**Background**

A regional supply service flies medicines and spare parts to islands and mountain huts. It wants an unmanned, petrol-driven, fixed-wing cargo aircraft, delivered with the stand on which it is loaded and serviced. The service repairs its own aircraft in a small workshop with plain machines. Equipment for vertical take-off and landing is a separate order and will be fitted later.

**Goals**

- Carry 30 kg of boxed cargo, no box heavier than 15 kg.
- Stay up for five hours at 110 km/h, and cruise at up to 150 km/h.
- No single blown fuse, open contact or lost plug may stop all thrust.
- Servos, engines and tank can be changed with hand tools, without cutting the airframe.

**Constraints**

- Take-off mass at most 150 kg, of which at least 10 kg stays free for the later take-off equipment.
- Strong enough for 3.8 g at 150 kg.
- Span at most 6.6 m and length at most 3.4 m, to suit the shed.
- For road transport it comes apart into pieces no longer than 2.8 m.
- Cargo boxes stand on the service's own base plates: two rows of M6 bolts at 50 mm pitch, the rows 160 mm apart.
- 28 V electrical system, to match the ground equipment.
- Used and parked outdoors in rain.
- 30 aircraft a year.
- The airframe, without engines and electrical equipment, should cost no more than €12,000 to make.

**Design reasoning**

**What five hours and 150 kg ask for**

Weight is 150 × 9.81 = 1,470 N. With bare engines in the airstream I assume a glide ratio of only 8, so drag is 184 N. At 110 km/h (30.6 m/s) that takes 5.6 kW of thrust power, or 8.7 kW at the crank with a propeller efficiency of 0.65. At 0.5 kg/kWh, five hours burn 22 kg. A 36 litre tank holds 26 kg.

At 3.8 g each half wing lifts 2,800 N, acting about 1.3 m from the centre. That load sizes the spar.

**Two engines, and the tail behind them**

One 16 kW engine would be simpler, but one open ignition contact would stop it. I take two 8 kW opposed twins, each driving a 610 mm propeller directly. The propellers sit 720 mm from the centreline, which leaves about 130 mm between tip and pod. Their 457 mm pitch gives 0.457 × 7,000 × 60 = 192 km/h of pitch speed.

The tail could hang on a boom behind the pod, but the engines would still need nacelles of their own. Carrying the nacelles aft as two tail booms uses one structure for both jobs. A fin stands on each boom, and a tailplane of 0.43 m² joins them.

At full tail lift (0.8 × 1,063 Pa × 0.43 m² = 366 N at 150 km/h) each 45 × 1.5 mm boom tube carries 183 N at 0.99 m. That is 181 N·m on 2,157 mm³, or 84 MPa.

**Where the wing comes apart**

The wing spans 6.0 m with about 2.45 m² of area. A joint on the centreline would leave 3 m halves, too long for the road. I part it 820 mm out, beyond the booms. The outer wing with its projecting joiner is then 2.45 m long.

The main spar is a 55 × 5 mm tube of 7075-T6, close to the largest that the 65 mm deep wing takes. Moment at the pod's clamps is about 3,100 N·m, or some 2,500 after relief by the weight of wings, engines and booms. On 9,014 mm³ that is 280 MPa, against a yield of about 500.

At the break the outer wing lifts 1,850 N at 0.95 m. Less its own weight, about 1,560 N·m reaches the 45 × 5 mm joiner: 275 MPa. The joiner plugs in 260 mm deep. Further out the tubes step down to 35 and 30 mm. A 12 mm pin at the rear spar stops each outer wing from turning, and one M6 bolt into it locks the wing.

Each boom is bolted under both spars. Four milled yokes between the spars, at the root and over each boom, pass the boom's pitching moment into the main spar as torsion. The tail load alone gives 183 N × 1.43 m = 262 N·m; I size for 390. Two dowels key each yoke to the spar on its neutral axis, where bending stress is nil.

**Skins that thirty aircraft can pay for**

An aircraft has 45 skins, covers and rims, so 1,350 are made a year. Laminated carbon would be lighter and stiffer, but at half a day each it takes 675 working days. At €300 a day that is €6,750 an aircraft, more than half of the cost aim. I vacuum-form polycarbonate instead, 2.4 mm for the pod and 1 mm elsewhere, and trim it to its outline.

Forming decides the shapes. The pod parts along its widest line with 1.5° of draft, and booms and control surfaces split on their middle planes. Skins this thin would wrinkle in compression, so a rigid foam core is poured into the wing.

Tubes carry the main loads. Most ribs and all bulkheads, keels and floors are laser-cut plywood, which needs no tooling. Lugs, saddles, clamps and yokes are milled 6061. Wing tips, fin caps and root fairings are printed PETG. The tank is rotationally moulded nylon.

**Cargo and fuel around the balance point**

Empty, the aircraft should balance 1,255 mm behind the nose, or 1,242 with 1 kg of ballast. The tank's middle is at 1,240, so burning fuel hardly moves the balance. One hold lies ahead of the tank at 890 and one behind it at 1,679.

All 30 kg in front would pull the balance forward by 30 × 352 / 110 = 96 mm, past the 1,165 limit. So the front hold takes up to 20 kg alone, and a full load is split with 15 to 20 kg in front. Drilled aluminium rails repeat the base plates' bolt pattern.

The ballast is 264 mm of 60 × 8 mm flat bar, screwed under the shelf below the batteries, 178 mm behind the nose. It is stainless, to disturb the compass little.

Petrol attacks polycarbonate. The tank is therefore filled through a dry-break valve in the side, overflows under the belly, and every bay drains overboard.

**Six surfaces, one drive**

Ailerons, elevators and rudders share one wedge section, 88 mm from hinge to trailing edge, and one type of servo, with one servo to each surface. The aileron is the largest. At 20° and 150 km/h it needs about 0.01 × 20 × 1,063 Pa × 0.107 m² × 0.089 m = 2.0 N·m. The servo gives 3 N·m continuously and 6 at peak. Its arm and the horn are both 38 mm long, so the ratio is one to one. A wrap of carbon cloth at 45° stiffens each surface in twist.

**Wiring that cannot stop both engines**

Two starter-generators and two batteries feed a 28 V bus. Each ignition has its own fuse and switch and runs on a relay's resting contact, so a dead coil circuit leaves it running. A closed wall parts the electrics in the nose from holds and tank.

Looms and fuel hoses run through the wing roots to couplings in each nacelle. Blind-mating plugs close by themselves at the wing and tail joints.

**Building it and getting back in**

Bulkheads slot onto the keels, floors and shelf go in, and the frame is bonded into the hull before the decks close it. The spars are pushed through and clamped. Ribs and fittings are bonded to them root first, then skins and foam follow. Nacelles are bolted on, then tail, outer wings and engines.

A servo comes out through a taped pocket. The tank is lifted 15 mm over the rails, drawn 312 mm forward and lifted out through the nose cover's opening. An engine hangs on four nuts.

The stand is welded aluminium tube, held to the pod by four M8 screws.

**Check against the brief**

- **Bolt pattern:** met, M6 at 50 mm, rows 160 mm apart. The rails' own screws are countersunk and lie 0.2 mm deep. Cap heads would stand 5 mm proud, and base plates over 240 mm long would need holes for them.
- **Payload:** not yet shown for 30 kg with 15 to 20 kg of it in front. Without ballast, a 15 kg box in each hold would put the balance at 1,263 mm, behind the 1,255 of the empty aircraft. With it the balance is (79 × 1,255 + 1 × 178 + 15 × 890 + 15 × 1,679) / 110 = 1,253, and 20 kg in front alone put it at 1,171. With 2 and 6 mm to spare on estimates, the balance must be weighed and the neutral point worked out. Both 15 kg boxes in front would pull it past 1,165. The engine cowlings will pull forward too, so the ballast must be weighed out again with them on.
- **Take-off mass:** budgeted dry mass is 73 kg with the ballast, but a count of the pieces comes nearer 80. With 30 kg of cargo and 26 of fuel that is 136 kg, leaving 14 free. Engine cowlings will take some of that. Only 4 kg are to spare on an estimate, so it isn't shown until the cowlings are drawn and all is weighed. No mounts for the take-off equipment exist yet; the hard points only seat the stand. The buyer must give its loads first.
- **Five hours at 110 km/h:** to be tested. It rests on the assumed drag and fuel use.
- **Cruise at 150 km/h:** missed on paper. If the glide ratio of 8 held there too, it would take about 12 of the 16 kW. If most of the drag grows with the square of the speed, 16 kW will not be enough. Most does: with 6 m of span only some 42 of the 184 N come from lift. The other 142 grow to 264 N, the 42 shrink to 23, and 287 N takes 18 kW. At that speed 16 kW pull only 250 N. Engine cowlings must bring the drag well below that, with cooling to be tested, or the engines must grow. The cowlings' shape round cylinders and silencers, the way of their cooling air and their mass have still to be worked out.
- **3.8 g:** spar and joiner have margin. Bonded joints and outer tubes need a proof load, so to be tested.
- **Single electrical fault:** met. Each engine also has its own pick-up in the tank, since one clogged filter would otherwise stop both. One engine gives 5.2 kW of thrust power against 5.6 needed, so a full aircraft slowly sinks on it until cowlings cut its drag.
- **Span and length:** met, 6.0 m and about 3.0 m.
- **Transport pieces:** met, 2.45 m at most.
- **28 V:** met.
- **Service with hand tools:** met. A 77 mm long servo passes an 84 mm pocket, the 400 mm wide tank a 422 mm opening.
- **Repair with plain machines:** not shown. Formed skins must come as spares, and mending the foam-filled wing has to be worked out.
- **Rain:** to be tested. The electrics bay's six 28 mm vents are open holes and need hoods, which aren't in the model yet.
- **Cost and 30 a year:** not costed; pieces and hours must be added up before release. Formed skins, laser-cut plywood and stock tube serve it.

Weak spots remain. At 150 kg and a lift coefficient of 1.4 it stalls near 95 km/h, close to its slowest cruise. A 1.3 g turn at 110 stalls it, so a larger wing must be worked out. Without cargo or ballast I estimate a stability margin of only 1 to 4% of the chord, so it relies on its autopilot. The ballast adds about 3%, which a 15 kg box in each hold uses up. A larger tailplane must raise the margin, since another 1 kg of ballast would pull 20 kg in front alone past the 1,165 limit. The control surfaces have no balance weights, and flutter must be calculated, then tested. The engines should shake most on their rubber mounts at 3,000 to 3,700 rpm, a range to pass through and not hold.

The model that follows still lacks the cowlings, and that holds up its release.

design.py (build123d, millimetres) builds the pieces and their assembly, and ends with product, the parts list, where each made piece names the folder of its shop programs. Its other words: bodies: what moves as one, the first standing still; joins: how the copies of a body hold; joints: a tree, each at 0 in the pose drawn; loops: pins that close a linkage; cables: drawn only; order: each copy with the way it comes from, and how far; show: about six seconds of the product at work; carries: the load of its use; yearly: how many are made in a year; spec: the ratings, loads, sizes and flows of such a product; drives: what moves each axis; tools: tool points with their payload; balances: it walks, flies, swims or balances. Part 1 of 5:

FILE: design.py
"""Twin-boom, twin-engine cargo UAV of 150 kg on its ground frame. x to port, y aft from the nose, z up."""

import math
from collections import defaultdict
from functools import cache, partial

from build123d import *


SIDES = (1, -1)  # port, starboard
BOND, SEAM = 0.1, 0.15  # epoxy line between bonded pieces, and between the two halves of a thin skin
PLY, PLY_THICK, PLY_WEB = 6, 9, 4
PLATE = 4  # aluminium of hinge arms, horns and servo ribs
CLEAR = {3: 3.4, 4: 4.5, 5: 5.5, 6: 6.6, 8: 9}  # clearance holes

POD_WALL = 2.4
POD_SEAM = 530  # height of the widest line, where hull and decks meet
POD_GAP = 0.2  # filled with epoxy; the sills and a bulkhead behind the pod's seams carry the join
POD_DRAFT = 1.5
POD_ROWS = [  # inside the skin: y, half width, top, bottom, fullness above, fullness below
    (2, 0, 530, 530, 2.1, 2.1),
    (25, 84, 610, 450, 2.1, 2.1),
    (100, 150, 688, 384, 2.2, 2.2),
    (250, 206, 772, 310, 2.4, 2.4),
    (450, 249, 838, 238, 2.6, 2.7),
    (700, 282, 866, 182, 2.9, 3.1),
    (1000, 302, 872, 158, 3.2, 3.4),
    (1300, 308, 872, 158, 3.6, 3.4),
    (1620, 308, 870, 172, 3.6, 3.4),
    (1920, 287, 851, 184, 3.0, 3.3),
    (2120, 205, 781, 234, 2.8, 3.0),
    (2220, 105, 675, 352, 2.5, 2.6),
    (2253, 0, 530, 530, 2.3, 2.3),
]
POD_JOINT = 1214.5  # hull and deck part on a bulkhead to fit the machines
NOSE_COVER = [(122, 92, 55), (175, 255, 600), (218, 540, 1500), (243, 900, 2000), (250, 1125, 30)]  # corners in plan: x, y, radius
REAR_COVER = [(205, 1610, 30), (180, 1990, 50)]
COVER_GAP = 1.5
COVER_FOOT = {"Nose": 4.5, "Rear": 2.5, "Hatch": 2.3}  # covers and rims lie on four flattened corners to be routed
RIM_LEDGE, RIM_LAP = 22, 20  # under the cover, under the deck
NOSE_SCREWS = [(126, 145), (196, 470), (222, 780), (237, 1090)]  # x, y
REAR_SCREWS = [(189, 1640), (168, 1950)]
HATCH_WIDTH, HATCH_Y, HATCH_CORNER = 484, (1240, 1495), 15
HATCH_SIDE_GAP, HATCH_LEDGE, HATCH_SUNK = 2.5, 7, 0.15  # beside and under the lid; its rim has a thicker bond line
HATCH_LID = [(HATCH_WIDTH / 2 - HATCH_SIDE_GAP, y + way * COVER_GAP, HATCH_CORNER - COVER_GAP) for y, way in zip(HATCH_Y, SIDES)]
BOW_Y, BOW_HALF, BOW_DEEP = (1293, 1443), 224, 25  # two bows stiffen the lid, each from a hinge to a latch
LEAF, LEAF_PIN_HIGH, LEAF_SAG = (25, 40, 4.5), 5, 1.5  # a hinge's leaf; its pin over its back; the skin falls away under the pin
LEAF_STUD_X, LEAF_STUD_PITCH, LEAF_STUD = 20, 24, 12  # M4
LATCH_X, LATCH_FROM_BOW = 216, 18
LATCH_FLANGE, LATCH_BARREL, LATCH_SPINDLE, LATCH_SQUARE = (20, 2), 12, 8, 4.5
CAM_REACH, CAM_WIDTH, CAM_THICK, CAM_CRANK, CAM_GRIP = 30, 12, 2.5, (12, 17), 8.1  # its tip bears under the rim, so far below the lid's outside
VENT_D = 28
NOSE_VENTS = [(272, 421), (272, 359)]  # y, z
SIDE_VENT = (602, 696)
SATELLITE_AT, SATELLITE_D = [(35, 1005), (150, 1070)], 76  # x, y
PORT_Z = 517  # air-data port in the nose
STATIC_AT = (200, 562)  # y, z: a flush static port on each side
FUEL_VALVE_AT, FUEL_VENT_AT = (1390, 580), (-160, 1440)  # y, z under the starboard wing; x, y under the belly
DRAINS, DRAIN_D = (605, 855, 1100, 1300, 1525, 1880), 6  # y: at the low point of each bay
RADIO_AT = [(0, 1620), (0, 1760)]  # under the belly
SWITCH_AT = [(1600, 640), (1670, 640), (1740, 640), (1810, 640)]  # y, z on the starboard side: two ignitions, safety plug, master switch
TAPE, TAPE_THICK = 34, 0.3
TAPE_RUN = [(660, 720), (880, 736), (1150, 752), (1548, 756)]  # y, z
TAPE_CROSS = (620, 765)  # from z, to z
SEAM_TAPE = 36  # glass tape laid in epoxy over the seams of wing, tailplane and booms

# Inside the pod, from the nose: electrics, a closed wall, fore hold, tank, aft hold
BULKHEADS = [(622, PLY_WEB), (873, PLY_THICK), (1210, PLY_THICK), (1496, PLY_THICK), (1853, PLY_THICK)]  # front face, thickness
BULKHEAD_HORNS = {1: 735, 4: 740}  # those under a cover are open above this height
BULKHEAD_RING, LIGHTENING_D, LIGHTENING_AT = 64, 26, (14, -14, -30, -46)  # degrees above the seam; the looms run through the first
WALL_STEP, WALL_STEP_HALF, WALL_SEAL_HALF = 2.7, 246, 198  # the wall passes under the cover's rim, and a foam strip closes it against the cover
MAIN_WINDOWS, WINDOW_CORNER = [(215, 284, 610), (150, 670, 815)], 40  # half width, from z, to z; the tank passes the lower one
KEEL_X, KEEL_END, FLOOR_Z, LIMBER_D = 110, 1890, 284, 16
KEEL_HOLES, KEEL_HOLE_Z, KEEL_HOLE_D = (790, 970, 1110, 1355, 1620, 1760), 236, 50
SILL_WIDTH, SILL_Y = 32, (90, 1960)
FLOOR_HALF, FLOOR_HOLES, FLOOR_HOLE_D = 170, (-90, 90), 80  # holes from the middle of a hold's rails
RAIL_X, RAIL_Y, RAIL_LENGTH, RAIL_WIDTH, RAIL_HIGH, RAIL_PITCH = 80, (890, 1679), 340, 25, 8, 50  # fore and aft hold
RAIL_BOLTS = (-125, 125)
RAIL_HEAD, RAIL_SINK = 3.1, 3.3  # countersunk M5: height of its head, and how deep the head's foot lies in the rail
TANK_Y, TANK_SIZE, TANK_WALL, TANK_CORNER, TANK_EDGE, TANK_DRAFT = 1240, (400, 335, 300), 3, 40, 25, 2  # 36 litres on the centre of gravity
TANK_BEADS, BEAD_LENGTH, BEAD_RADIUS, BEAD_DEEP = (-70, 10), 180, 25, 7  # stiffen its top and bottom
TANK_WAY = (15, 312)  # it comes out by the nose cover: lifted over the rails, then drawn forward
FILLER_AT, FILLER_D, PICKUP_AT, PICKUP_D = (-70, 75), 40, [(30, 115), (-30, 115)], 25  # from the tank's middle, under the hatch; a pick-up for each engine
STRAP_WIDTH, STRAP_THICK, TANK_STRAPS = 25, 1.5, (-140, 140)
PUMP_X, PUMP_Z, PUMP_PITCH = 95, 636, 56
SHELF_Y, SHELF_GAP, TRAY_Y = (SILL_Y[0], 570), 4, 412
BATTERY_X, BATTERY_Y, BATTERY_SIZE, BATTERY_STRAPS = 56, 178, (92, 160, 76), (-45, 45)
BALLAST, BALLAST_X = (264, 60, 8), 118  # 1 kg under the shelf, between the batteries' straps; its screws
TRAY_SIZE, TRAY_THICK, DAMPER_AT, DAMPER_H = (330, 290), 3, (150, 130), 15
BOARD_SIZE, BOARD_THICK, BOARD_HOLES, STANDOFF_H = (144, 120), 1.6, (130, 110), 8
TERMINAL_X, TERMINAL_Y = 62, dict(battery=40, generator=24, regulator=8, ignition=-8, pump=-24, switch=-40)  # down each side of the board
END_TERMINALS = dict(safety=(0, -52), radio=(16, 52), payload=(-16, 52))
PILOT_TERMINAL = (20, -52)  # one on each side
AVIONICS = {  # case, places on the tray
    "Autopilot": ((84, 46, 30), [(0, -105)]),
    "Data radio": ((84, 54, 22), [(0, 105)]),
    "Servo regulator": ((44, 40, 16), [(112, -85), (-112, -85)]),
    "Generator controller": ((56, 80, 28), [(115, 55), (-115, 55)]),
}
CASE_EAR = 6  # from a case to its screws
CLAMP_X, CLAMP_WIDTH, CLAMP_DEEP, CLAMP_HIGH, CLAMP_PITCH, CLAMP_FOOT = 200, 16, 31, 100, 84, 15
CLAMP_RING, CLAMP_EAR, CLAMP_JAW, CLAMP_SLIT, CLAMP_PLAY = 6, 16, 12, 3, 0.1
INSERT_D, INSERT_BORE, INSERT_FLANGE = 20, 8.4, (30, 4)  # bonded in the bulkhead under each clamp screw
HARD_POINT, HARD_POINT_X, HARD_POINT_Z, HARD_POINT_PITCH, HARD_POINT_TAP = (56, 30, 40), 150, 215, 36, 24

# Ground frame
FRAME_X = 335
FRAME_Y = [BULKHEADS[k][0] + BULKHEADS[k][1] + HARD_POINT[1] / 2 for k in (1, 4)]
POST_D, POST_WALL, POST_TOP, POST_FOOT = 22, 2, 805, 150
LEG_D, LEG_WALL, LEG_TOP = 28, 2.9, 215
FOOT_THICK, FOOT_D = 5, (34, 56)  # front, rear
SIDE_RAIL_Z, SIDE_RAIL_WALL, CROSS_D, CROSS_WALL, CROSS_Z = 168, 2, 25, 3, 143
BRACE_D, BRACE_Y, BRACE_ANGLE = 10, 1190, 32
PEG_D, PEG_WALL, PEG_LENGTH = 14, 2.5, 90
COPE_FROM, VENT_HOLE = 10, 6  # from a leg's axis to a sawn end; vent for welding

# Wing. Chords are measured inside the skin. At 3.8 g and 150 kg its tubes stay under 0.6 of their yield, and a foam core
# holds the skins, which are then strained by 0.55% and would wrinkle at 0.85%
SKIN = 1
HALF_SPAN = 3000
WING_LE, WING_BOTTOM, INCIDENCE = 1106.5, 662, 3.5  # the flat underside is level
ROOT_CHORD, TIP_CHORD, TIP_SETBACK = 507, 245, 25
WING_ROOT, WING_BREAK, WING_SPLICE, WING_END = 285, 820, 1680, 2920  # the skins' splice fits them on the router
LOWER_NOSE = 0.16  # share of the chord ahead of the flat underside
TIP_ROWS = [(0, 0, 0, 1), (8, 0, 0, 1), (30, 4, 10, 0.95), (52, 15, 32, 0.8), (68, 32, 62, 0.58), (77, 52, 95, 0.36), (80, 70, 115, 0.2)]  # out, nose back, tail in, thickness
CAP_WALL, CAP_HOLLOW = 1.2, (1, 1, 0.88, 0.68, 0.4, 0.05)  # a printed cap's wall at its mouth; the thickness inside it, row by row
MAIN_SPAR, MAIN_D, MAIN_WALL = (1250, 695), 55, 5
REAR_SPAR, REAR_D, REAR_WALL = (1465, 682), 25, 3
SPAR_WAYS = [(62, 1.5), (32, 1)]  # in the deck, main and rear: diameter, and rise over the spar's axis; the spars bend clear of the skin
JOINER_X, JOINER_D, JOINER_WALL = (560, 1700), 45, 5
TIP_SPAR_X, TIP_SPAR_D, TIP_SPAR_WALL = (1580, 2280), 35, 2.5  # bonded in the joiner
TIP_TUBE_X, TIP_TUBE_D, TIP_TUBE_WALL = (2200, 2640), 30, 1.2  # bonded in the tip spar
PLUG_IN_PLAY, HONED_PAST = 0.1, 10  # of joiner and boom tube in their honed bores; honed so far past the tube that goes in
LOCK_FROM_END, PLUG_LENGTH = 15, 30  # locking bolt and its internal nut
NOSE_LENGTH, NOSE_TAPER, NOSE_BORE = 9, 3, 20  # lead-in on a tube that plugs in
PIN_D, PIN_REACH, PIN_COLLAR = 12, 28, 20  # shear pin, 12 H7/e8; the wing's locking bolt goes into it
CENTRE_RIBS = (312, 480, WING_BREAK - PLY)  # inboard faces
OUTER_RIBS = [(WING_BREAK, PLY_THICK), (1100, PLY), (1380, PLY), (WING_SPLICE - PLY_THICK / 2, PLY_THICK), (1980, PLY), (2290, PLY), (2600, PLY), (WING_END - PLY_THICK / 2, PLY_THICK)]
LOOM_Y, LOOM_Z, LOOM_D = 1335, 692, 36  # way for cables and fuel hose
YOKE_X, YOKE_THICK, YOKE_NOSE, YOKE_WAY_D = 326, 14, 39, 30  # at the root, and again over the boom
DOWEL_D, DOWEL_LENGTH, DOWEL_GRIP, DOWEL_SUNK, DOWEL_WINDOW = 8, 16, 0.02, 0.2, 21  # two key each yoke to the main spar, on its neutral axis
YOKE_HOLES = [(1373, 688, 30), (1406, 686, 24), (1434, 684, 20)]  # y, z, diameter
WING_PLUG = (LOOM_Y, 686)
CONNECTOR_D, CONNECTOR_FLAT, CONNECTOR_BACK = 16, 7.2, 16  # a flat on its body clocks each half
RIB_HOLES, RIB_RAIL, RIB_TAIL = (60, 218, 300), 11, 16  # behind the nose; wood left above and below; short of the trailing edge

# Control surfaces: one wedge section
FLAP_RADIUS, FLAP_CHORD, WEDGE = 10.5, 88, 112  # nose inside the skin; hinge to trailing edge; straight run of the fixed skin
SHROUD, WEB_AT = 7, 20  # ahead of the hinge: the fixed skin's edge, the rear web's face
FLAP_END_GAP = 2
WRAP = 0.2  # carbon cloth at 45 degrees: stiff in twist, yet it lets a surface bend with the wing
WIRE_D, BUSH_BORE, BUSH_D, EYE_D, HINGE_SLOT = 3.97, 4, 8, 15, 5  # 5/32 inch wire; ribs and horn are bored like the bushes
WIRE_BEND, WIRE_LEG, WIRE_FLAT, KEEPER_RECESS = 8, 28, 10, 5  # a wire's end is bent over, flattened and screwed to the last rib
HINGE_HEAD, WEB_OVER = (16, 26), 20  # bonded behind the web; the web past the aileron's root
HORN_ROOT, HORN_EYE = 22, 9  # how far behind the hinge the horn passes the skin
LINK, HORN = 88, 38  # servo to hinge; length of servo arm and horn
ARM_SLOT = (12, 48)
POCKET, POCKET_OFFSET, PATCH = (66, 84), 17, (100, 112)  # a servo is changed through this opening: its size, its middle from the arm, the tape over it
AILERON_X = 1720
FLAPS = {  # length, horn, hinges
    "Aileron": (1205, 70, (30, 410, 795, 1175)),
    "Elevator": (674, 337, (40, 230, 444, 634)),
    "Rudder": (446, 118, (25, 235, 421)),
}
SERVO = dict(case=(60, 30), below=38, above=12, shaft=16, holes=(70, 18), arm=HORN, link=LINK)
THROTTLE_SERVO = dict(case=(40, 20), below=26, above=9, shaft=-10, holes=(48, 10), arm=18, link=58)
SERVO_RIB_CUP = 6  # a servo rib runs from the web to the spar, and fits so deep round a tube
SERVO_BAY = (67, 44, 16)  # left free of foam: from the arm toward the root, ahead of the servo's middle, above the hinge
EAR, ARM_LIFT = 3, 3
ROD_SHORT = 13  # from a ball's centre to the end of its rod

# Booms
BOOM_X, BOOM_Z = 720, 634
FIREWALL_Y, FIREWALL_THICK, FIREWALL_EDGE, FIREWALL_SPIGOT, FIREWALL_WALL = 856, 10, 14, 12, 4
NACELLE_ROWS = [(885, 708, 560, 74), (905, 708, 560, 74), (1000, 704, 555, 75), (1110, 692, 551, 75), (1250, 690, 547, 75), (1500, 694, 544, 73), (1690, 697, 549, 70)]  # y, top, bottom, half width
BOOM_JOINT = NACELLE_ROWS[-1][0]
SADDLE_GAP, SADDLE_END = SKIN + 1, 10.4  # from the wing's inside to the nacelle's cut; its round end
NACELLE_FORMERS = (1040, 1520, BOOM_JOINT - PLY)  # front faces
TAIL_FORMERS = [(BOOM_JOINT, PLY_THICK), (1980, PLY), (2260, PLY)]
SOCKET_D, SOCKET_WALL = 50, 2.5  # tube in the nacelle
BOOM_TUBE_Y, BOOM_TUBE_D, BOOM_TUBE_WALL = (1445, 2615), 45, 1.5
BOOM_PLUG_Z, BOOM_LOOM_X, BOOM_LOOM_Z, BOOM_LOOM_D = 583, 44, 612, 26
PLUG_FORMER_Y, CRADLE_Z = 1245, 650  # carries the nacelle's two couplings; formers under the wing end at this height
COUPLINGS = {"Loom": (-1, 20, 34), "Fuel": (1, 12, 30)}  # side of the boom, body, length of the plug behind the former
HAND_HOLE_Y, HAND_HOLE_Z = (1272, 1364), 568  # taped opening under the couplings
LOCK_LEAN = 30  # of the tail's locking bolt
LUG_X, LUG_THICK, FRONT_BOLT_Y, REAR_BOLT_Y, LUG_SEAT = 40, 16, 1205, 1438, 726.5
FRONT_LUG, REAR_LUG = (-57, 34), (-37, 19)  # from the spar's axis
SADDLE_HALF, SADDLE_EAR, SADDLE_D = 50, 26, 60
SPACER, SPACER_HOLES = 1.6, (18, 14)  # washers carry the boom bolts' clamping through the wing skin; front and rear hole
MODULE_POCKET_Y, MODULE_POCKET_Z, MODULE_LAP = (975, 1035), 695, 15  # taped opening over the ignition module
COWL_GAP = 0.6  # between nacelle and firewall
FIN_RAKE, FIN_TE = 8, (2934, 745)  # trailing edge at the rudder's foot
FIN_CHORD, FIN_TOP_CHORD, FIN_HIGH = 510, 290, 450
TAIL_ROWS = [  # boom bending up into the fin: y, z of the upper edge, y, z of the lower edge, half width, share of aerofoil
    (1690, 697, 1690, 549, 70, 0),
    (2000, 697, 2000, 565, 60, 0),
    (2200, 694, 2230, 578, 53, 0),
    (2310, 696, 2440, 591, 47, 0),
    (2358, 710, 2680, 601, 40, 0.05),
    (2385, 742, 2866, 610, 33, 0.3),
    (2404, 775, 2919, 665, 29, 0.75),
]
FIN_CAP_ROWS = [(0, 0, 0, 1), (8, 4, 0, 1), (32, 20, 0, 0.95), (55, 48, 1, 0.8), (73, 88, 2, 0.58), (85, 138, 5, 0.36), (90, 185, 12, 0.2)]
FIN_SPAR_Y, FIN_SPAR_RAKE, FIN_RIB_AT = 2600, 14, 290
FIN_KEEL_Z, FIN_LOOM_Z = (688, 745), 674
FIN_KEEL_X, FIN_KEEL_SKEW = 18, 3  # two keels follow the fin's taper from the spar's front face
FIN_TENONS = [(54, 80), (104, 130)]  # of each keel, up the spar from the boom's axis
FIN_LEAD, FIN_LEAD_D = [(2748, 773), (2765, 632)], 12  # y, z: where the rudder lead leaves the fin and goes in again
SLEEVED_D, LEAD_SLANT = 5, 40  # the 4 mm lead in its braided sleeve; it passes each grommet at a slant
CLIP_BASE, CLIP_HIGH, CLIP_RING, CLIP_AT = (16, 14, 1.2), 7, (8.6, 8), (1 / 3, 2 / 3)  # two clips hold it clear of the skin, at these shares of its run

# Tailplane
TAILPLANE_LE, TAILPLANE_Z, TAILPLANE_CHORD, TAILPLANE_HALF = 2600, 715, 318, 680
TAIL_SPAR_Y, TAIL_SPAR_D, TAIL_PIN_Y, TAIL_PIN_D, TAIL_TUBE_WALL, TAIL_LOOM_Y = 2652, 25, 2778, 12, 1.5, 2715
TAILPLANE_RIBS = (-677, -500, -170, 0, 170, 500, 677)  # the lower skin parts on the middle one to fit the router
TAIL_SOCKET_D, TAIL_SOCKET_HALF, TAIL_SOCKET_FLOOR = 32, 22, 5
FAIRING_WALL = 2.4

# Power plant: y from the cylinders' middle, z from the crank
ENGINE_Y = 765
ENGINE_BACK, ENGINE_LUG, ENGINE_PITCH, ENGINE_EYE = 71, 6, 70, 14  # four eyes for bushing mounts on a square
HUB_FACE, HUB_PILOT, HUB_PCD = -83, 10, 30
PROPELLER_D, PROPELLER_PITCH, PROPELLER_HUB = 610, 457, 26  # 24 x 18 inch: 190 km/h of pitch speed at 7,000 rpm
PROPELLER_ANGLE = {1: 143, -1: 97}
BLADE_ROWS = [(15, 32, 18, 22), (45, 36, 18, 28), (85, 46, 12, None), (135, 54, 9, None), (195, 52, 6.5, None), (255, 42, 4.5, None), (292, 27, 3, None), (PROPELLER_D / 2, 11, 1.5, None)]  # radius, chord, thickness, angle at the root
SPINNER_D, SPINNER_LENGTH, SPINNER_PLATE, SPINNER_SEAT, PILOT_LENGTH = 84, 95, 4, 84, 54
CYLINDER_STAGGER, FIN_SIZE, FIN_PITCH, FIN_COUNT, HEAD_X = 8, (68, 76), 8, 8, 102
SILENCER_X, SILENCER_Z, SILENCER_D, EXHAUST_Z, PIPE_END = 82, -64, 44, -40, -188
CARBURETTOR_Z, FILTER_D, FILTER_Z = -110, 85, (-128, -156)
THROTTLE_X, THROTTLE_Y, THROTTLE_Z = 22, -10, -90
BRACKET_THICK, BRACKET_BEND, BRACKET_HIGH, BRACKET_SCREWS = 4, 5, 32, [(-8, -30), (-8, -44)]
BRACKET_KNEE = (58, -53)  # y, z: its leg rises to just under the engine's back plate
ISOLATOR_D, ISOLATOR_PAD, ISOLATOR_BORE, IGNITION_Z = 20, 8, 10, 676  # a pad lies on each side of an eye, squeezed from 9
FIREWALL_WAYS, FIREWALL_WAY_D = [(0, 50), (-50, 0)], 18  # x, z: ignition leads, loom
ELBOW_Z, ELBOW_LEAN, HOSE_OUT = -52, 32, 43  # the fuel passes the firewall at its foot, and runs under the engine
STUD_HOLE = 12.5  # for a unit on an M12 x 1 stud


# ---------------------------------------------------------------- lines of the airframe


def tan(degrees):
    return math.tan(math.radians(degrees))


def heading(degrees):
    return math.cos(math.radians(degrees)), math.sin(math.radians(degrees))


def steps(start, end, count):
    return [start + (end - start) * k / count for k in range(count + 1)]


def fair(stations, rows):
    """A curve through the rows that never overshoots them."""
    runs = [b - a for a, b in zip(stations, stations[1:])]
    rates = [[(v - u) / h for u, v in zip(a, b)] for a, b, h in zip(rows, rows[1:], runs)]
    slopes = [rates[0], *([2 * p * q / (p + q) if p * q > 0 else 0 for p, q in zip(a, b)] for a, b in zip(rates, rates[1:])), rates[-1]]

    def at(station):
        k = max(0, min(sum(station >= s for s in stations) - 1, len(runs) - 1))
        h, t = runs[k], (station - stations[k]) / runs[k]
        return [(1 + 2 * t) * (1 - t) ** 2 * a + t * (1 - t) ** 2 * h * p + t * t * (3 - 2 * t) * b + t * t * (t - 1) * h * q for a, b, p, q in zip(rows[k], rows[k + 1], slopes[k], slopes[k + 1])]

    return at


def limit(holds, good, bad):
    """The last value between good and bad at which a test still holds."""
    for _ in range(22):
        middle = (good + bad) / 2
        good, bad = (middle, bad) if holds(middle) else (good, middle)
    return good


def normal(surface, u, a, e=1e-4):
    return (surface(u + e, a) - surface(u - e, a)).cross(surface(u, a + e) - surface(u, a - e)).normalized()


def spline(points):
    return Edge.make_spline(points, parameters=list(range(len(points))))


def block(x0, x1, y0, y1, z0, z1):
    return Solid.make_box(abs(x1 - x0), abs(y1 - y0), abs(z1 - z0), Plane((min(x0, x1), min(y0, y1), min(z0, z1))))


def prism(face, half=1000):
    """The face, drawn out both ways along its normal."""
    way = face.normal_at() * half
    return Solid.extrude(face.translate(-way), way * 2)


def outline(corners):
    """A face from corners (x, y) or (x, y, radius)."""
    points = [Vector(*c[:2]) for c in corners]
    ends, edges = [], []
    for k, (corner, point) in enumerate(zip(corners, points)):
        back, ahead = (points[k - 1] - point).normalized(), (points[(k + 1) % len(points)] - point).normalized()
        run = corner[2] / tan(back.get_angle(ahead) / 2) if len(corner) > 2 else 0
        ends.append((point + back * run, point + ahead * run, -back))
    for k, (start, end, way) in enumerate(ends):
        edges += [Edge.make_line(ends[k - 1][1], start)] + ([Edge.make_tangent_arc(start, way, end)] if start != end else [])
    return facing_up(edges)


def facing_up(edges):
    face = Face(Wire(edges))
    return face if face.normal_at().Z > 0 else -face


def symmetric(corners):
    return [*corners, *((-x, *rest) for x, *rest in reversed(corners))]


def grown(face, by):
    return facing_up(face.outer_wire().offset_2d(by).edges())


def side_view(x=0):
    """Sketch in y and z."""
    return Plane((x, 0, 0), x_dir=(0, 1, 0), z_dir=(1, 0, 0))


def front_view(y=0):
    """Sketch in x and z."""
    return Plane((0, y, 0), x_dir=(1, 0, 0), z_dir=(0, -1, 0))


# Pod: rings along y; u runs from 0 at the nose to pi at the tail, a round the ring from port
POD_NOSE, POD_TAIL = POD_ROWS[0][0], POD_ROWS[-1][0]
POD_END = 0.03  # of u: a small flat closes each end
POD_BLUNT = POD_NOSE + (POD_TAIL - POD_NOSE) * (1 - math.cos(POD_END)) / 2


def pod_station(y):
    return math.acos(1 - 2 * (y - POD_NOSE) / (POD_TAIL - POD_NOSE))


POD_LINES = fair([pod_station(row[0]) for row in POD_ROWS], [row[1:] for row in POD_ROWS])


def pod_ring(u, way):
    half, top, bottom, above, below = POD_LINES(u)
    return (half, top - POD_SEAM, above) if way > 0 else (half, POD_SEAM - bottom, below)


def pod_point(way, u, a):
    half, high, full = pod_ring(u, way)
    across, up = math.cos(a), math.sin(a)
    reach = (abs(across) ** full + max(up, 0) ** full) ** (-1 / full)
    y = POD_NOSE + (POD_TAIL - POD_NOSE) * (1 - math.cos(u)) / 2
    return Vector(reach * across * (half - tan(POD_DRAFT) * high * reach * up), y, POD_SEAM + way * high * reach * up)


def pod_half_width(y, z):
    half, high, full = pod_ring(pod_station(y), z - POD_SEAM)
    rise = abs(z - POD_SEAM)
    return (half - tan(POD_DRAFT) * rise) * (1 - (rise / high) ** full) ** (1 / full) if rise < high else 0


def pod_height(x, y, way):
    return limit(lambda z: pod_half_width(y, z) > abs(x), POD_SEAM + way * 1e-6, POD_SEAM + way * 400)


def on_pod(x, y, z, out=0):
    """A plane on the skin, looking outward. x = 1 or -1 with a height picks a side; z = 1 or -1 with a width picks top or belly."""
    x, z = (x, pod_height(x, y, z)) if abs(z) == 1 else (x * pod_half_width(y, z), z)
    way, u = (1 if z > POD_SEAM else -1), pod_station(y)
    a = limit(lambda a: pod_point(way, u, a).X > x, 0, math.pi)
    outward = normal(partial(pod_point, way), u, a) * way
    return Plane(Vector(x, y, z) + outward * out, x_dir=outward.cross(Vector(0, 1, 0)), z_dir=outward)


@cache
def pod_body(way, out=0):
    """The upper or lower half, so far outside the skin's inner face; it runs a little past the seam."""
    surface, rings = partial(pod_point, way), []
    for k, u in enumerate(stations := steps(POD_END, math.pi - POD_END, 72)):
        points = [surface(u, a) + normal(surface, u, a) * way * out for a in steps(-math.pi / 20, math.pi * 21 / 20, 22)]
        if k in (0, len(stations) - 1):
            y = sum(p.Y for p in points) / len(points)
            points = [Vector(p.X, y, p.Z) for p in points]
        rings.append(Wire([spline(points), Edge.make_line(points[-1], points[0])]))
    return Solid.make_loft(rings)


@cache
def pod_shell(way, inner=0, outer=POD_WALL):
    return (pod_body(way, outer) & block(-400, 400, -10, 2300, POD_SEAM - POD_GAP * (way < 0), POD_SEAM + way * 400)) - pod_body(way, inner)


def inside_pod(point):
    return abs(point.X) < pod_half_width(point.Y, point.Z)


def cover_plan(corners, grow=0):
    face = outline(symmetric(corners))
    return grown(face, grow) if grow else face


# Aerofoils: each side is a cubic nose that runs into a straight wedge; s from the leading edge, h from the chord
FLAP_ANGLE = math.degrees(math.asin(FLAP_RADIUS / FLAP_CHORD))


def wing_foil(chord, way):
    return (chord, WEDGE, tan(2 * FLAP_ANGLE - INCIDENCE)) if way > 0 else (chord, chord * (1 - LOWER_NOSE), tan(INCIDENCE))


def tail_foil(chord, way=1):
    return chord, WEDGE, tan(FLAP_ANGLE)


def foil_height(foil, s):
    chord, run, slope = foil
    share = max(s, 0) / (chord - run)
    return slope * (math.sqrt(share) * (run * (1.5 - share / 2) + (chord - run) * (1 - share)) if share < 1 else chord - s)


def foil_edges(foil, way, out=0, stop=None):
    """One side from nose to tail, so far outside the skin's inner face; stop ends it on the wedge."""
    chord, run, slope = foil
    nose, points = chord - run, []
    for p in steps(0, 1, 16):
        ahead = Vector(2 * nose * p, slope * (1.5 * run + nose - 3 * p * p * (run / 2 + nose))).normalized()
        points.append(Vector(nose * p * p - out * ahead.Y, way * (foil_height(foil, nose * p * p) + out * ahead.X)))
    lift = Vector(slope, way).normalized() * out
    end = Vector(stop or chord, way * slope * (chord - (stop or chord))) + lift
    edges = [spline(points), Edge.make_line(points[-1], end)]
    if out > 0 and not stop:
        edges.append(Edge.make_tangent_arc(end, Vector(1, -way * slope), Vector(chord + out, 0)))
    return edges


def foil_face(family, chord, out=0, stop=None):
    upper, lower = (foil_edges(family(chord, way), way, out, stop) for way in SIDES)
    return facing_up(upper + lower + ([Edge.make_line(upper[-1] @ 1, lower[-1] @ 1)] if stop else []))


def skin_face(foil, way):
    """The cut through one skin."""
    inner, outer = foil_edges(foil, way), foil_edges(foil, way, SKIN)
    return facing_up(inner + outer + [Edge.make_line(inner[0] @ 0, outer[0] @ 0), Edge.make_line(inner[-1] @ 1, outer[-1] @ 1)])


# Wing: its own x is the span, y runs along the chord, z square to it
WING = Location((0, WING_LE, WING_BOTTOM + SKIN + ROOT_CHORD * heading(INCIDENCE)[1]), (-INCIDENCE, 0, 0))


def in_wing(y, z):
    point = (WING.inverse() * Pos(0, y, z)).position
    return point.Y, point.Z


def wing_plan(x):
    """Set-back of the leading edge, and chord."""
    share = max(x - WING_BREAK, 0) / (WING_END - WING_BREAK)
    return TIP_SETBACK * share, ROOT_CHORD + (TIP_CHORD - ROOT_CHORD) * share


def wing_cut(x):
    return Plane((x, wing_plan(x)[0], 0), x_dir=(0, 1, 0), z_dir=(1, 0, 0))


def inside_wing(point):
    back, chord = wing_plan(point.X)
    return abs(point.Z) < foil_height(wing_foil(chord, point.Z), point.Y - back)


def hinge_line(trailing_edge, along, aft):
    """A control surface's frame: x on the hinge, y toward the trailing edge."""
    along, aft = Vector(along).normalized(), Vector(aft).normalized()
    return Location(Plane(Vector(trailing_edge) - aft * FLAP_CHORD, x_dir=along, z_dir=along.cross(aft)))


TRAILING_SWEEP = math.degrees(math.atan((ROOT_CHORD - TIP_CHORD - TIP_SETBACK) / (WING_END - WING_BREAK)))
(SWEEP_COS, SWEEP_SIN), (DROOP_COS, DROOP_SIN) = heading(TRAILING_SWEEP), heading(FLAP_ANGLE - INCIDENCE)
AILERON = hinge_line((AILERON_X, sum(wing_plan(AILERON_X)), 0), (SWEEP_COS, -SWEEP_SIN, 0), (SWEEP_SIN * DROOP_COS, SWEEP_COS * DROOP_COS, -DROOP_SIN))
TAILPLANE = Pos(0, TAILPLANE_LE, TAILPLANE_Z)
ELEVATOR = hinge_line((TAILPLANE_HALF - FLAPS["Elevator"][0] - 3, TAILPLANE_CHORD, 0), (1, 0, 0), (0, 1, 0))


def inside_tailplane(point):
    return abs(point.Z) < foil_height(tail_foil(TAILPLANE_CHORD), point.Y)


# Boom: its own x is measured from its middle plane
NACELLE_LINES = fair([row[0] for row in NACELLE_ROWS], [row[1:] for row in NACELLE_ROWS])


def nacelle_point(y, a):
    top, bottom, half = NACELLE_LINES(y)
    return Vector(half * math.sin(a), y, (top + bottom) / 2 + (top - bottom) / 2 * math.cos(a))


RAKE_COS, RAKE_SIN = heading(FIN_RAKE)
FIN_UP, FIN_AFT = Vector(0, RAKE_SIN, RAKE_COS), Vector(0, RAKE_COS, -RAKE_SIN)
RUDDER = hinge_line(Vector(0, *FIN_TE) + FIN_UP * FLAP_END_GAP, FIN_UP, FIN_AFT)  # its z looks inboard on the port fin


def fin_chord(high):
    return FIN_CHORD + (FIN_TOP_CHORD - FIN_CHORD) * high / FIN_HIGH


def fin_cut(high):
    return Plane(Vector(0, *FIN_TE) + FIN_UP * high - FIN_AFT * fin_chord(high), x_dir=FIN_AFT, z_dir=FIN_UP)


def fin_row(high):
    nose = fin_cut(high).origin
    tail = nose + FIN_AFT * fin_chord(high)
    return nose.Y, nose.Z, tail.Y, tail.Z, TAIL_ROWS[-1][4], 1


TAIL_ALL = TAIL_ROWS + [fin_row(high) for high in (0, 30, 240, FIN_HIGH, FIN_HIGH + 120)]
TAIL_RUN = [sum((math.dist(a[:2], b[:2]) + math.dist(a[2:4], b[2:4])) / 2 for a, b in zip(TAIL_ALL[:k], TAIL_ALL[1:])) for k in range(len(TAIL_ALL))]
TAIL_LINES = fair(TAIL_RUN, TAIL_ALL)


def tail_share(row, a):
    """Part of the way from the upper to the lower edge; a sharp edge is reached a little before the half turn."""
    short = 1 - 0.04 * row[5]
    return (1 - math.cos(short * a)) / (1 - math.cos(short * math.pi))


def tail_point(u, a):
    row = TAIL_LINES(u)
    share, chord, oval = tail_share(row, a), math.dist(row[:2], row[2:4]), row[4] * math.sin(a)
    blade = math.copysign(1, a) * foil_height(tail_foil(chord), share * chord) if row[5] else 0
    return Vector(oval + row[5] * (blade - oval), row[0] + (row[2] - row[0]) * share, row[1] + (row[3] - row[1]) * share)


def boom_half_width(y, z):
    """Inside the skin of nacelle, tail boom and fin; 0 outside them."""
    if y < BOOM_JOINT:
        top, bottom, half = NACELLE_LINES(y)
        return half * math.sqrt(max(1 - ((2 * z - top - bottom) / (top - bottom)) ** 2, 0))

    def passed(u):
        y0, z0, y1, z1, *_ = TAIL_LINES(u)
        return (y1 - y0) * (z - z0) - (z1 - z0) * (y - y0) >= 0

    row = TAIL_LINES(u := limit(passed, 0, TAIL_RUN[-1]))
    share = ((y - row[0]) * (row[2] - row[0]) + (z - row[1]) * (row[3] - row[1])) / math.dist(row[:2], row[2:4]) ** 2
    return tail_point(u, limit(lambda a: tail_share(row, a) < share, 0, math.pi)).X if 0 < share < 1 else 0


def inside_boom(point):
    return abs(point.X) < boom_half_width(point.Y, point.Z)


def boom_rings(surface, stations, ends, out, angles):
    """Points of the port half, so far outside the skin's inner face; the first and last ring lie in the end planes."""
    rings = []
    for u in stations:
        ring = [surface(u, a) - normal(surface, u, a) * out for a in angles]
        for k in (0, -1):
            rim = surface(u, -k * math.pi)
            ahead = surface(u + 0.01, -k * math.pi) - rim
            ring[k] = rim + Vector(0, -ahead.Z, ahead.Y).normalized() * out * (1 + 2 * k)
        rings.append(ring)
    for k, plane in zip((0, -1), ends):
        rings[k] = [p - plane.z_dir * (p - plane.origin).dot(plane.z_dir) for p in rings[k]]
    return rings


def nacelle_rings(out, more=0):
    front, back = NACELLE_ROWS[0][0] - more, BOOM_JOINT + more
    return boom_rings(nacelle_point, steps(front, back, 40), (front_view(front), front_view(back)), out, steps(0, math.pi, 12))


def tail_rings(out, more=0):
    stations = [*steps(0, TAIL_RUN[3], 20)[:-1], *steps(TAIL_RUN[3], TAIL_RUN[8], 60)[:-1], *steps(TAIL_RUN[8], TAIL_RUN[-2], 16)]
    angles = [math.pi * (0.8 * math.sin(t * math.pi / 2) + 0.2 * t) for t in steps(0, 1, 28)]  # closer toward the trailing edge
    return boom_rings(tail_point, [-more, *stations, stations[-1] + more] if more else stations, (front_view(BOOM_JOINT - more), fin_cut(0).offset(fin_top(more))), out, angles)


def fin_top(more):
    return (tail_point(TAIL_RUN[-2] + more, math.pi) - Vector(0, *FIN_TE)).dot(FIN_UP)


@cache
def boom_shell(rings):
    return Solid.make_loft([Wire([spline(a), Edge.make_line(a[-1], b[-1]), spline(b), Edge.make_line(b[0], a[0])]) for a, b in zip(rings(0), rings(SKIN))])


@cache
def boom_body(rings, out=0, more=0):
    return Solid.make_loft([Wire([spline(ring), Edge.make_line(ring[-1], ring[0])]) for ring in rings(out, more)])


def through(place, d, reach=15):
    """A drill's body, to both sides of a plane."""
    return Solid.make_cylinder(d / 2, 2 * reach, place.offset(-reach))


def plan(place, face):
    """A sketch on a control surface's frame, as the router sees it from above."""
    along = Plane(place).x_dir
    return Pos(place.position.X, place.position.Y) * Rot(0, 0, math.degrees(math.atan2(along.Y, along.X))) * face


def rounded(x0, x1, y0, y1, radius):
    return outline([(x0, y0, radius), (x1, y0, radius), (x1, y1, radius), (x0, y1, radius)])


def slot(x, y, width, length):
    return rounded(x - width / 2, x + width / 2, y - length / 2, y + length / 2, width / 2 - 0.05)


def disc(x, y, d):
    return Pos(x, y) * Face(Wire.make_circle(d / 2))


# ---------------------------------------------------------------- skins of the pod

AIR_PORT_Y = limit(lambda y: pod_half_width(y, PORT_Z) > 0, 30, POD_NOSE)
AIR_PORT = Plane((0, AIR_PORT_Y, PORT_Z), z_dir=on_pod(0, AIR_PORT_Y, -1).z_dir)


def hull_holes(fore):
    """Where the jig drills, looking outward, and how large."""
    vents = [(on_pod(side, y, z), VENT_D) for side in SIDES for y, z in NOSE_VENTS]
    pegs = [(Plane((side * HARD_POINT_X, y, pod_height(HARD_POINT_X, y, -1)), z_dir=(0, 0, -1)), PEG_D + 2) for side in SIDES for y in FRAME_Y]
    units = [(place, STUD_HOLE) for place in (AIR_PORT, *(on_pod(x, y, -1) for x, y in (*RADIO_AT, FUEL_VENT_AT)))]
    drains = [(on_pod(0, y, -1), DRAIN_D) for y in DRAINS]
    return [(place, d) for place, d in vents + pegs + units + drains if (place.origin.Y < POD_JOINT) == fore]


def fore_deck_holes():
    return [(on_pod(side, *at), d) for side in SIDES for at, d in ((SIDE_VENT, VENT_D), (STATIC_AT, STUD_HOLE))]


def aft_deck_holes():
    ways = [(y, z + rise, d) for (y, z), (d, rise) in zip((MAIN_SPAR, REAR_SPAR), SPAR_WAYS)] + [(LOOM_Y, LOOM_Z, LOOM_D)]
    roots = [(Plane((side * pod_half_width(y, z), y, z), z_dir=(side, 0, 0)), d) for side in SIDES for y, z, d in ways]
    return roots + [(on_pod(-1, y, z), STUD_HOLE) for y, z in (*SWITCH_AT, FUEL_VALVE_AT)] + hinge_holes(-1)


def cover_screws(spots, out=0):
    return [on_pod(side * x, y, 1, out) for x, y in spots for side in SIDES]


def hatch_plan():
    return rounded(-HATCH_WIDTH / 2, HATCH_WIDTH / 2, *HATCH_Y, HATCH_CORNER)


HATCH_PINS = [on_pod(-HATCH_LID[0][0], y, 1, POD_WALL + LEAF_SAG + LEAF_PIN_HIGH).origin for y in BOW_Y]
HATCH_AXIS = Axis(HATCH_PINS[0], HATCH_PINS[1] - HATCH_PINS[0])
LATCHES = {way: on_pod(LATCH_X, y + way * LATCH_FROM_BOW, 1) for y, way in zip(BOW_Y, SIDES)}  # front 1, rear -1


def leaf_place(pin, way):
    """With the hatch shut, a leaf lies by its studs on the lid (1) or the deck (-1); its y runs along the pin."""

    def seat(run):
        return on_pod(way * run - HATCH_LID[0][0], pin.Y, 1, POD_WALL + BOND).origin - pin

    up = seat(limit(lambda run: seat(run).length < math.hypot(LEAF_STUD_X, LEAF_PIN_HIGH), 0, LEAF[0])).cross(HATCH_AXIS.direction) * way
    return Plane(pin, x_dir=HATCH_AXIS.direction.cross(up), z_dir=up).location * Rot(0, -way * math.degrees(math.atan2(LEAF_PIN_HIGH, LEAF_STUD_X)), 0)


def hinge_holes(way):
    return [(Plane(leaf_place(pin, way) * Pos(way * LEAF_STUD_X, side * LEAF_STUD_PITCH / 2, -LEAF_PIN_HIGH - POD_WALL)), CLEAR[4]) for pin in HATCH_PINS for side in SIDES]


def routed(blank, keep=None, waste=(), holes=()):
    """A formed blank, routed to its outline and drilled."""
    with BuildPart() as skin:
        add(blank)
        if keep:
            add(keep, mode=Mode.INTERSECT)
        if waste:
            add([prism(face) for face in waste], mode=Mode.SUBTRACT)
        if holes:
            add([through(place, d, 6 + d / 2) for place, d in holes], mode=Mode.SUBTRACT)
    return skin.part


FORE, AFTER = block(-400, 400, -10, POD_JOINT - POD_GAP, 0, 1000), block(-400, 400, POD_JOINT, 2300, 0, 1000)


def make_fore_hull():
    return routed(pod_shell(-1), FORE, holes=hull_holes(True))


def make_aft_hull():
    return routed(pod_shell(-1), AFTER, holes=hull_holes(False))


def make_fore_deck():
    return routed(pod_shell(1), FORE, [cover_plan(NOSE_COVER, COVER_GAP)], fore_deck_holes())

def make_aft_deck():
    return routed(pod_shell(1), AFTER, [hatch_plan(), cover_plan(REAR_COVER, COVER_GAP)], aft_deck_holes())


COVERS = {"Nose": (NOSE_COVER, NOSE_SCREWS), "Rear": (REAR_COVER, REAR_SCREWS), "Hatch": (HATCH_LID, [])}
RIM_OUT = -BOND - POD_WALL


def draped(face, out):
    """The edges of a plan as rows of points on the deck, so far outside its inner face."""
    rows = [[edge @ t for t in steps(0, 1, 6 + int(edge.length / 60))] for edge in face.outer_wire().order_edges()]
    return [[on_pod(point.X, point.Y, 1, out).origin for point in row] for row in rows]


@cache
def lying(end, rim=False):
    """The plane through the four corners of a cover or its rim; each is drawn on it."""
    points = [point for row in draped(cover_plan(COVERS[end][0], RIM_LAP * rim), RIM_OUT * rim) for point in row]
    middle = sum(point.Y for point in points) / len(points)

    def lowest(rise, aft):
        return min((point for point in points if (point.Y > middle) == aft), key=Rot(rise, 0, 0).z_axis.direction.dot)

    rise = limit(lambda rise: (lowest(rise, True) - lowest(rise, False)).dot(Rot(rise, 0, 0).z_axis.direction) > 0, -20, 20)
    return Pos(0, lowest(rise, False).Y, lowest(rise, False).Z) * Rot(rise, 0, 0) * Pos(0, 0, COVER_FOOT[end])


def lying_plan(end, rim=False, grow=0):
    frame = Plane(lying(end, rim))
    rows = draped(cover_plan(COVERS[end][0], grow), POD_WALL / 2 + RIM_OUT * rim)
    return facing_up([spline([Vector(*tuple(frame.to_local_coords(point))[:2]) for point in row]) for row in rows])


def lying_holes(end, rim=False):
    antennas = [(on_pod(x, y, 1), STUD_HOLE) for x, y in SATELLITE_AT if end == "Nose" and not rim]
    fittings = [] if end != "Hatch" else hinge_holes(-1) if rim else hinge_holes(1) + [(place, STUD_HOLE) for place in LATCHES.values()]
    return [(Plane(lying(end, rim).inverse() * place.location), d) for place, d in antennas + fittings + [(place, CLEAR[4]) for place in cover_screws(COVERS[end][1], RIM_OUT * rim)]]


def make_cover(end):
    return routed(lying(end).inverse() * pod_shell(1), Solid.extrude(lying_plan(end), (0, 0, 400)), holes=lying_holes(end))


def make_rim(end, ledge=RIM_LEDGE):
    """The recessed rim that a cover lies on."""
    blank = lying(end, True).inverse() * pod_shell(1, RIM_OUT, -BOND)
    return routed(blank, Solid.extrude(lying_plan(end, True, RIM_LAP), (0, 0, 400)), [lying_plan(end, True, -ledge)], lying_holes(end, True))


def tape(rows, wall=POD_WALL, slit=None):
    """Cloth tape through rows of places on the inner face of a skin."""
    sections, middle = [], len(rows[0]) // 2
    for row in rows:
        under, over = ([p.origin + p.z_dir * (wall + BOND + lift) for p in row] for lift in (0, TAPE_THICK))
        square = Plane(under[middle], z_dir=(under[-1] - under[0]).cross(row[middle].z_dir))
        under, over = ([p - square.z_dir * (p - square.origin).dot(square.z_dir) for p in points] for points in (under, over))
        sections.append(Wire([spline(under), Edge.make_line(under[-1], over[-1]), spline(over), Edge.make_line(over[0], under[0])]))
    with BuildPart() as strip:
        add(Solid.make_loft(sections))
        if slit:
            add(prism(slit), mode=Mode.SUBTRACT)
    return strip.part


def make_side_tape(side):
    height = fair([y for y, _ in TAPE_RUN], [[z] for _, z in TAPE_RUN])
    return tape([[on_pod(side, y, height(y)[0] + k * TAPE / 2) for k in (-1, 0, 1)] for y in steps(TAPE_RUN[0][0], TAPE_RUN[-1][0], 10)])


def make_cross_tape(side):
    y = TAPE_RUN[0][0] - TAPE / 2 - 1
    return tape([[on_pod(side, y + k * TAPE / 2, z) for k in (-1, 0, 1)] for z in steps(*TAPE_CROSS, 5)])


def make_back_tape():
    y, z = TAPE_RUN[-1][0] + TAPE / 2 + 1, TAPE_RUN[-1][1] - TAPE / 2
    surface, first = partial(pod_point, 1), limit(lambda a: pod_point(1, pod_station(y), a).Z < z, 0, math.pi / 2)
    stations = [pod_station(y + k * TAPE / 2) for k in (-1, 0, 1)]
    return tape([[Plane(surface(u, a), z_dir=normal(surface, u, a)) for u in stations] for a in steps(first, math.pi - first, 20)])


# ---------------------------------------------------------------- skins of the wing; way 1 is the upper, side 1 the port one

LOCK_X, KEY_HOLE = WING_BREAK - LOCK_FROM_END, 14


def handed(part, side):
    return part if side > 0 else mirror(part, Plane.YZ)


def wing_skin(x0, x1, way):
    blank = Solid.make_loft([wing_cut(x).location * skin_face(wing_foil(wing_plan(x)[1], way), way).outer_wire() for x in (x0, x1)], ruled=True)
    return blank & block(x0 + BOND, x1 - BOND, -10, 600, way * SEAM / 2, way * 100)


def root_trim(way):
    """What is routed off the centre wing where it meets the pod."""
    foil, points = wing_foil(ROOT_CHORD, way), []
    for s in steps(-20, ROOT_CHORD + 20, 14):
        lowest = foil_height(foil, min(s - 15, ROOT_CHORD)) if way > 0 else -foil_height(foil, min(s + 15, ROOT_CHORD)) - SKIN
        point = (WING * Pos(0, s, lowest)).position
        points.append(Vector(pod_half_width(point.Y, point.Z) + POD_WALL + 0.8, s))
    inboard = Vector(-40, 0)
    return facing_up([spline(points), *Wire.make_polygon([points[-1], points[-1] + inboard, points[0] + inboard, points[0]], close=False).edges()])


def centre_skin_waste(way):
    if way > 0:
        bolt = in_wing(FRONT_BOLT_Y, LUG_SEAT + 15.5)[0]
        return [root_trim(way), *(disc(BOOM_X + side * LUG_X, bolt, 18) for side in SIDES)]
    holes = [(BOOM_X + side * LUG_X, y, d) for side in SIDES for y, d in zip((FRONT_BOLT_Y, REAR_BOLT_Y), SPACER_HOLES)]
    holes += [(LOCK_X, REAR_SPAR[0], KEY_HOLE), *((BOOM_X + side * BOOM_LOOM_X, LOOM_Y, BOOM_LOOM_D) for side in SIDES)]
    return [root_trim(way), *(disc(x, in_wing(y, WING_BOTTOM)[0], d) for x, y, d in holes)]


SERVO_MIDDLE = -LINK - SERVO["shaft"]


def servo_pocket(kind):
    """In the control surface's frame."""
    x = FLAPS[kind][1] + POCKET_OFFSET
    return rounded(x - POCKET[0] / 2, x + POCKET[0] / 2, SERVO_MIDDLE - POCKET[1] / 2, SERVO_MIDDLE + POCKET[1] / 2, 6)


def aileron_waste(way):
    bay = rounded(-FLAP_END_GAP, FLAPS["Aileron"][0] + 80, -SHROUD, 150, 3.5)
    return [plan(AILERON, face) for face in [bay] + [servo_pocket("Aileron")] * (way < 0)]


@cache
def make_centre_skin(way, side=1):
    return routed(wing_skin(WING_ROOT, WING_BREAK, way), waste=centre_skin_waste(way)) if side > 0 else handed(make_centre_skin(way), side)


@cache
def make_mid_skin(way, side=1):
    return routed(wing_skin(WING_BREAK, WING_SPLICE, way)) if side > 0 else handed(make_mid_skin(way), side)


@cache
def make_outer_skin(way, side=1):
    return routed(wing_skin(WING_SPLICE, WING_END, way), waste=aileron_waste(way)) if side > 0 else handed(make_outer_skin(way), side)


def across_nose(family, chord, plane):
    """Places on a section, across its leading edge."""
    row = [Plane(plane.origin, z_dir=-plane.x_dir)]
    for way in SIDES:
        edge = foil_edges(family(chord, way), way)[0]
        for run in steps(0, SEAM_TAPE / 2, 9)[1:]:
            point, ahead = edge @ (run / edge.length), edge % (run / edge.length)
            place = Plane(plane.from_local_coords(point), z_dir=(plane.y_dir * ahead.X - plane.x_dir * ahead.Y) * way)
            row.insert(0 if way < 0 else len(row), place)
    return row


@cache
def make_wing_seam(outer, side=1):
    if side < 0:
        return handed(make_wing_seam(outer), side)
    stations = steps(WING_BREAK + 1, WING_END - 1, 6) if outer else (CENTRE_RIBS[0], WING_BREAK - 1)
    return tape([across_nose(wing_foil, wing_plan(x)[1], wing_cut(x)) for x in stations], SKIN)


def tip_cap(family, chord, rows, rise):
    """A printed cap that carries a skin on and closes it, standing on z = 0; rise is the height of the section's middle."""
    with BuildPart() as cap:
        for out, mode in ((CAP_WALL, Mode.ADD), (0, Mode.SUBTRACT)):
            sections = []
            for high, nose, tail, thick in rows if out else [(high, nose + high / 20, tail + high / 2, thick) for (high, nose, tail, _), thick in zip(rows, CAP_HOLLOW)]:
                shape = Matrix([[(chord - nose - tail) / chord, 0, 0, nose], [0, thick, 0, rise * (1 - thick)], [0, 0, 1, high]])
                sections.append(foil_face(family, chord, out, None if out else chord - 5).outer_wire().transform_geometry(shape))
            add(Solid.make_loft(sections), mode=mode)
    return cap.part


@cache
def make_wing_tip(side=1):
    return tip_cap(wing_foil, TIP_CHORD, TIP_ROWS, 6) if side > 0 else mirror(make_wing_tip(), Plane.XZ)


@cache
def make_fin_cap():
    return tip_cap(tail_foil, FIN_TOP_CHORD, FIN_CAP_ROWS, 0)


# ---------------------------------------------------------------- skins of booms and tail; side 1 is the half toward port


def saddle_cut():
    """The wing's way through the nacelle, in y and z."""
    with BuildSketch() as cut:
        add(foil_face(wing_foil, ROOT_CHORD, SADDLE_GAP))
        with Locations(Pos(ROOT_CHORD, 0) * Rot(0, 0, INCIDENCE - FLAP_ANGLE) * Pos(-15, 0)):
            SlotCenterToCenter(30, SADDLE_END)
    return Pos(WING.position.Y, WING.position.Z) * Rot(0, 0, -INCIDENCE) * cut.face()


def nacelle_waste():
    return [side_view().location * face for face in (saddle_cut(), rounded(*MODULE_POCKET_Y, MODULE_POCKET_Z, 800, 5.5), rounded(*HAND_HOLE_Y, 400, HAND_HOLE_Z, 5.5))]


def lock_way(side):
    return Vector(side * heading(LOCK_LEAN)[1], 0, -heading(LOCK_LEAN)[0])


def nacelle_holes(side=1):
    """Ways for the key, to the rear boom bolt and to the tail's locking bolt."""
    lines = [(Vector(side * LUG_X, REAR_BOLT_Y, BOOM_Z), Vector(0, 0, -1)), (Vector(0, BOOM_TUBE_Y[0] + LOCK_FROM_END, BOOM_Z), lock_way(side))]
    return [(Plane(start + way * limit(lambda run: inside_boom(start + way * run), 0, 150), z_dir=way), KEY_HOLE) for start, way in lines]


@cache
def make_nacelle_half(side=1):
    if side < 0:
        return handed(make_nacelle_half(), side)
    return routed(boom_shell(nacelle_rings), block(SEAM / 2, 100, NACELLE_ROWS[0][0] + COWL_GAP, BOOM_JOINT - BOND, 0, 1000), nacelle_waste(), nacelle_holes())


def boom_tape(surface, stations, middle, half):
    """Over the upper (0) or lower (pi) seam of a boom, and so far round each side."""
    rows, way = [], -1 if middle else 1
    for u in stations:
        edge = surface(u, middle)
        end = limit(lambda a: (surface(u, middle + way * a) - edge).length < half, 0, math.pi / 2)
        port = [(surface(u, a), -normal(surface, u, a)) for a in steps(middle, middle + way * end, 6)]
        starboard = [[Vector(-v.X, v.Y, v.Z) for v in pair] for pair in port[:0:-1]]
        rows.append([Plane(point, z_dir=outward) for point, outward in starboard + port])
    return tape(rows, SKIN)


MODULE_PATCH_Y, HAND_PATCH_Y = ((front - MODULE_LAP, back + MODULE_LAP) for front, back in (MODULE_POCKET_Y, HAND_HOLE_Y))


@cache
def make_module_patch():
    return boom_tape(nacelle_point, steps(*MODULE_PATCH_Y, 4), 0, PATCH[0] / 2)


@cache
def make_hand_patch():
    return boom_tape(nacelle_point, steps(*HAND_PATCH_Y, 4), math.pi, 3 * PATCH[0] / 4)


@cache
def make_nacelle_seam(front):
    run = (NACELLE_ROWS[0][0] + 2, HAND_PATCH_Y[0] - 1) if front else (HAND_PATCH_Y[1] + 1, BOOM_JOINT - 1)
    return boom_tape(nacelle_point, steps(*run, 12), math.pi, SEAM_TAPE / 2)


@cache
def make_boom_seam():
    return boom_tape(tail_point, steps(2, TAIL_RUN[4], 24), math.pi, SEAM_TAPE / 2)


@cache
def make_fin_seam():
    """Along the boom's back and up the fin's leading edge."""
    return boom_tape(tail_point, [*steps(2, TAIL_RUN[3], 14)[:-1], *steps(TAIL_RUN[3], TAIL_RUN[8], 24)[:-1], *steps(TAIL_RUN[8], TAIL_RUN[-2] - 3, 10)], 0, SEAM_TAPE / 2)


def tail_waste(inboard):
    """In y and z: the rudder's bay, and the holes of the inboard or the outboard half."""
    on_fin = Pos(RUDDER.position.Y, RUDDER.position.Z) * Rot(0, 0, -FIN_RAKE)
    bay = on_fin * rounded(-SHROUD, 150, -FLAP_END_GAP, FLAPS["Rudder"][0] + 80, 3.5)
    if inboard:
        ways = ((TAIL_SPAR_Y, TAIL_SPAR_D + 2), (TAIL_PIN_Y, TAIL_PIN_D + 2), (TAIL_LOOM_Y, 14))
        return [bay, on_fin * Rot(0, 0, 90) * servo_pocket("Rudder").mirror(Plane.XZ), *(disc(y, TAILPLANE_Z, d) for y, d in ways)]
    return [bay, disc(TAIL_SPAR_Y, TAILPLANE_Z, 13), *(disc(y, z, FIN_LEAD_D) for y, z in FIN_LEAD)]


@cache
def make_tail_half(inboard, side=1):
    if side < 0:
        return handed(make_tail_half(inboard), side)
    return routed(boom_shell(tail_rings), block(SEAM / 2, 100, BOOM_JOINT + BOND, 3100, 0, 1400), [side_view().location * face for face in tail_waste(inboard)])


def tailplane_waste():
    return [plan(ELEVATOR, servo_pocket("Elevator"))]


TAILPLANE_EDGE = ELEVATOR.position.Y - SHROUD
TAILPLANE_LYING = Rot(-math.degrees(math.atan((foil_height(tail_foil(TAILPLANE_CHORD), TAILPLANE_EDGE) + 0.2) / TAILPLANE_EDGE)), 0, 0)  # on both edges, to be routed


def tailplane_blank():
    return prism(side_view().location * skin_face(tail_foil(TAILPLANE_CHORD), 1), TAILPLANE_HALF - BOND)


def make_upper_tailplane_skin():
    return routed(tailplane_blank(), block(-800, 800, -10, TAILPLANE_EDGE, SEAM / 2, 50))


@cache
def make_lower_tailplane_skin(side=-1):
    """Drawn with its outside up."""
    if side > 0:
        return mirror(make_lower_tailplane_skin(), Plane.YZ)
    return routed(TAILPLANE_LYING * tailplane_blank(), block(BOND, 800, -10, TAILPLANE_EDGE, SEAM - 0.02, 50), tailplane_waste())


def make_tailplane_seam():
    return tape([across_nose(tail_foil, TAILPLANE_CHORD, side_view(side * (TAILPLANE_HALF - 1))) for side in SIDES], SKIN)


SURFACES = {"Aileron": (inside_wing, AILERON), "Elevator": (inside_tailplane, ELEVATOR), "Rudder": (inside_boom, RUDDER * Rot(0, 180, 0))}  # on the port side


@cache
def make_servo_patch(kind, side=1):
    """Tape over a servo's pocket, slit for its arm."""
    if side < 0:
        return handed(make_servo_patch(kind), side)
    (inside, frame), hand = SURFACES[kind], -1 if kind == "Rudder" else 1

    def under(x, y):
        start, down = (frame * Pos(hand * x, y)).position, -frame.z_axis.direction
        return start + down * limit(lambda deep: inside(start + down * deep), 0, 60)

    horn, (wide, long) = FLAPS[kind][1], PATCH
    across, chord = (steps(middle - size / 2, middle + size / 2, count) for middle, size, count in ((horn + POCKET_OFFSET, wide, 2), (SERVO_MIDDLE, long, 6)))
    return tape([[Plane(under(x, y), z_dir=normal(under, x, y, 1) * -hand) for y in chord] for x in across], SKIN, frame * slot(hand * horn, -LINK, *ARM_SLOT))
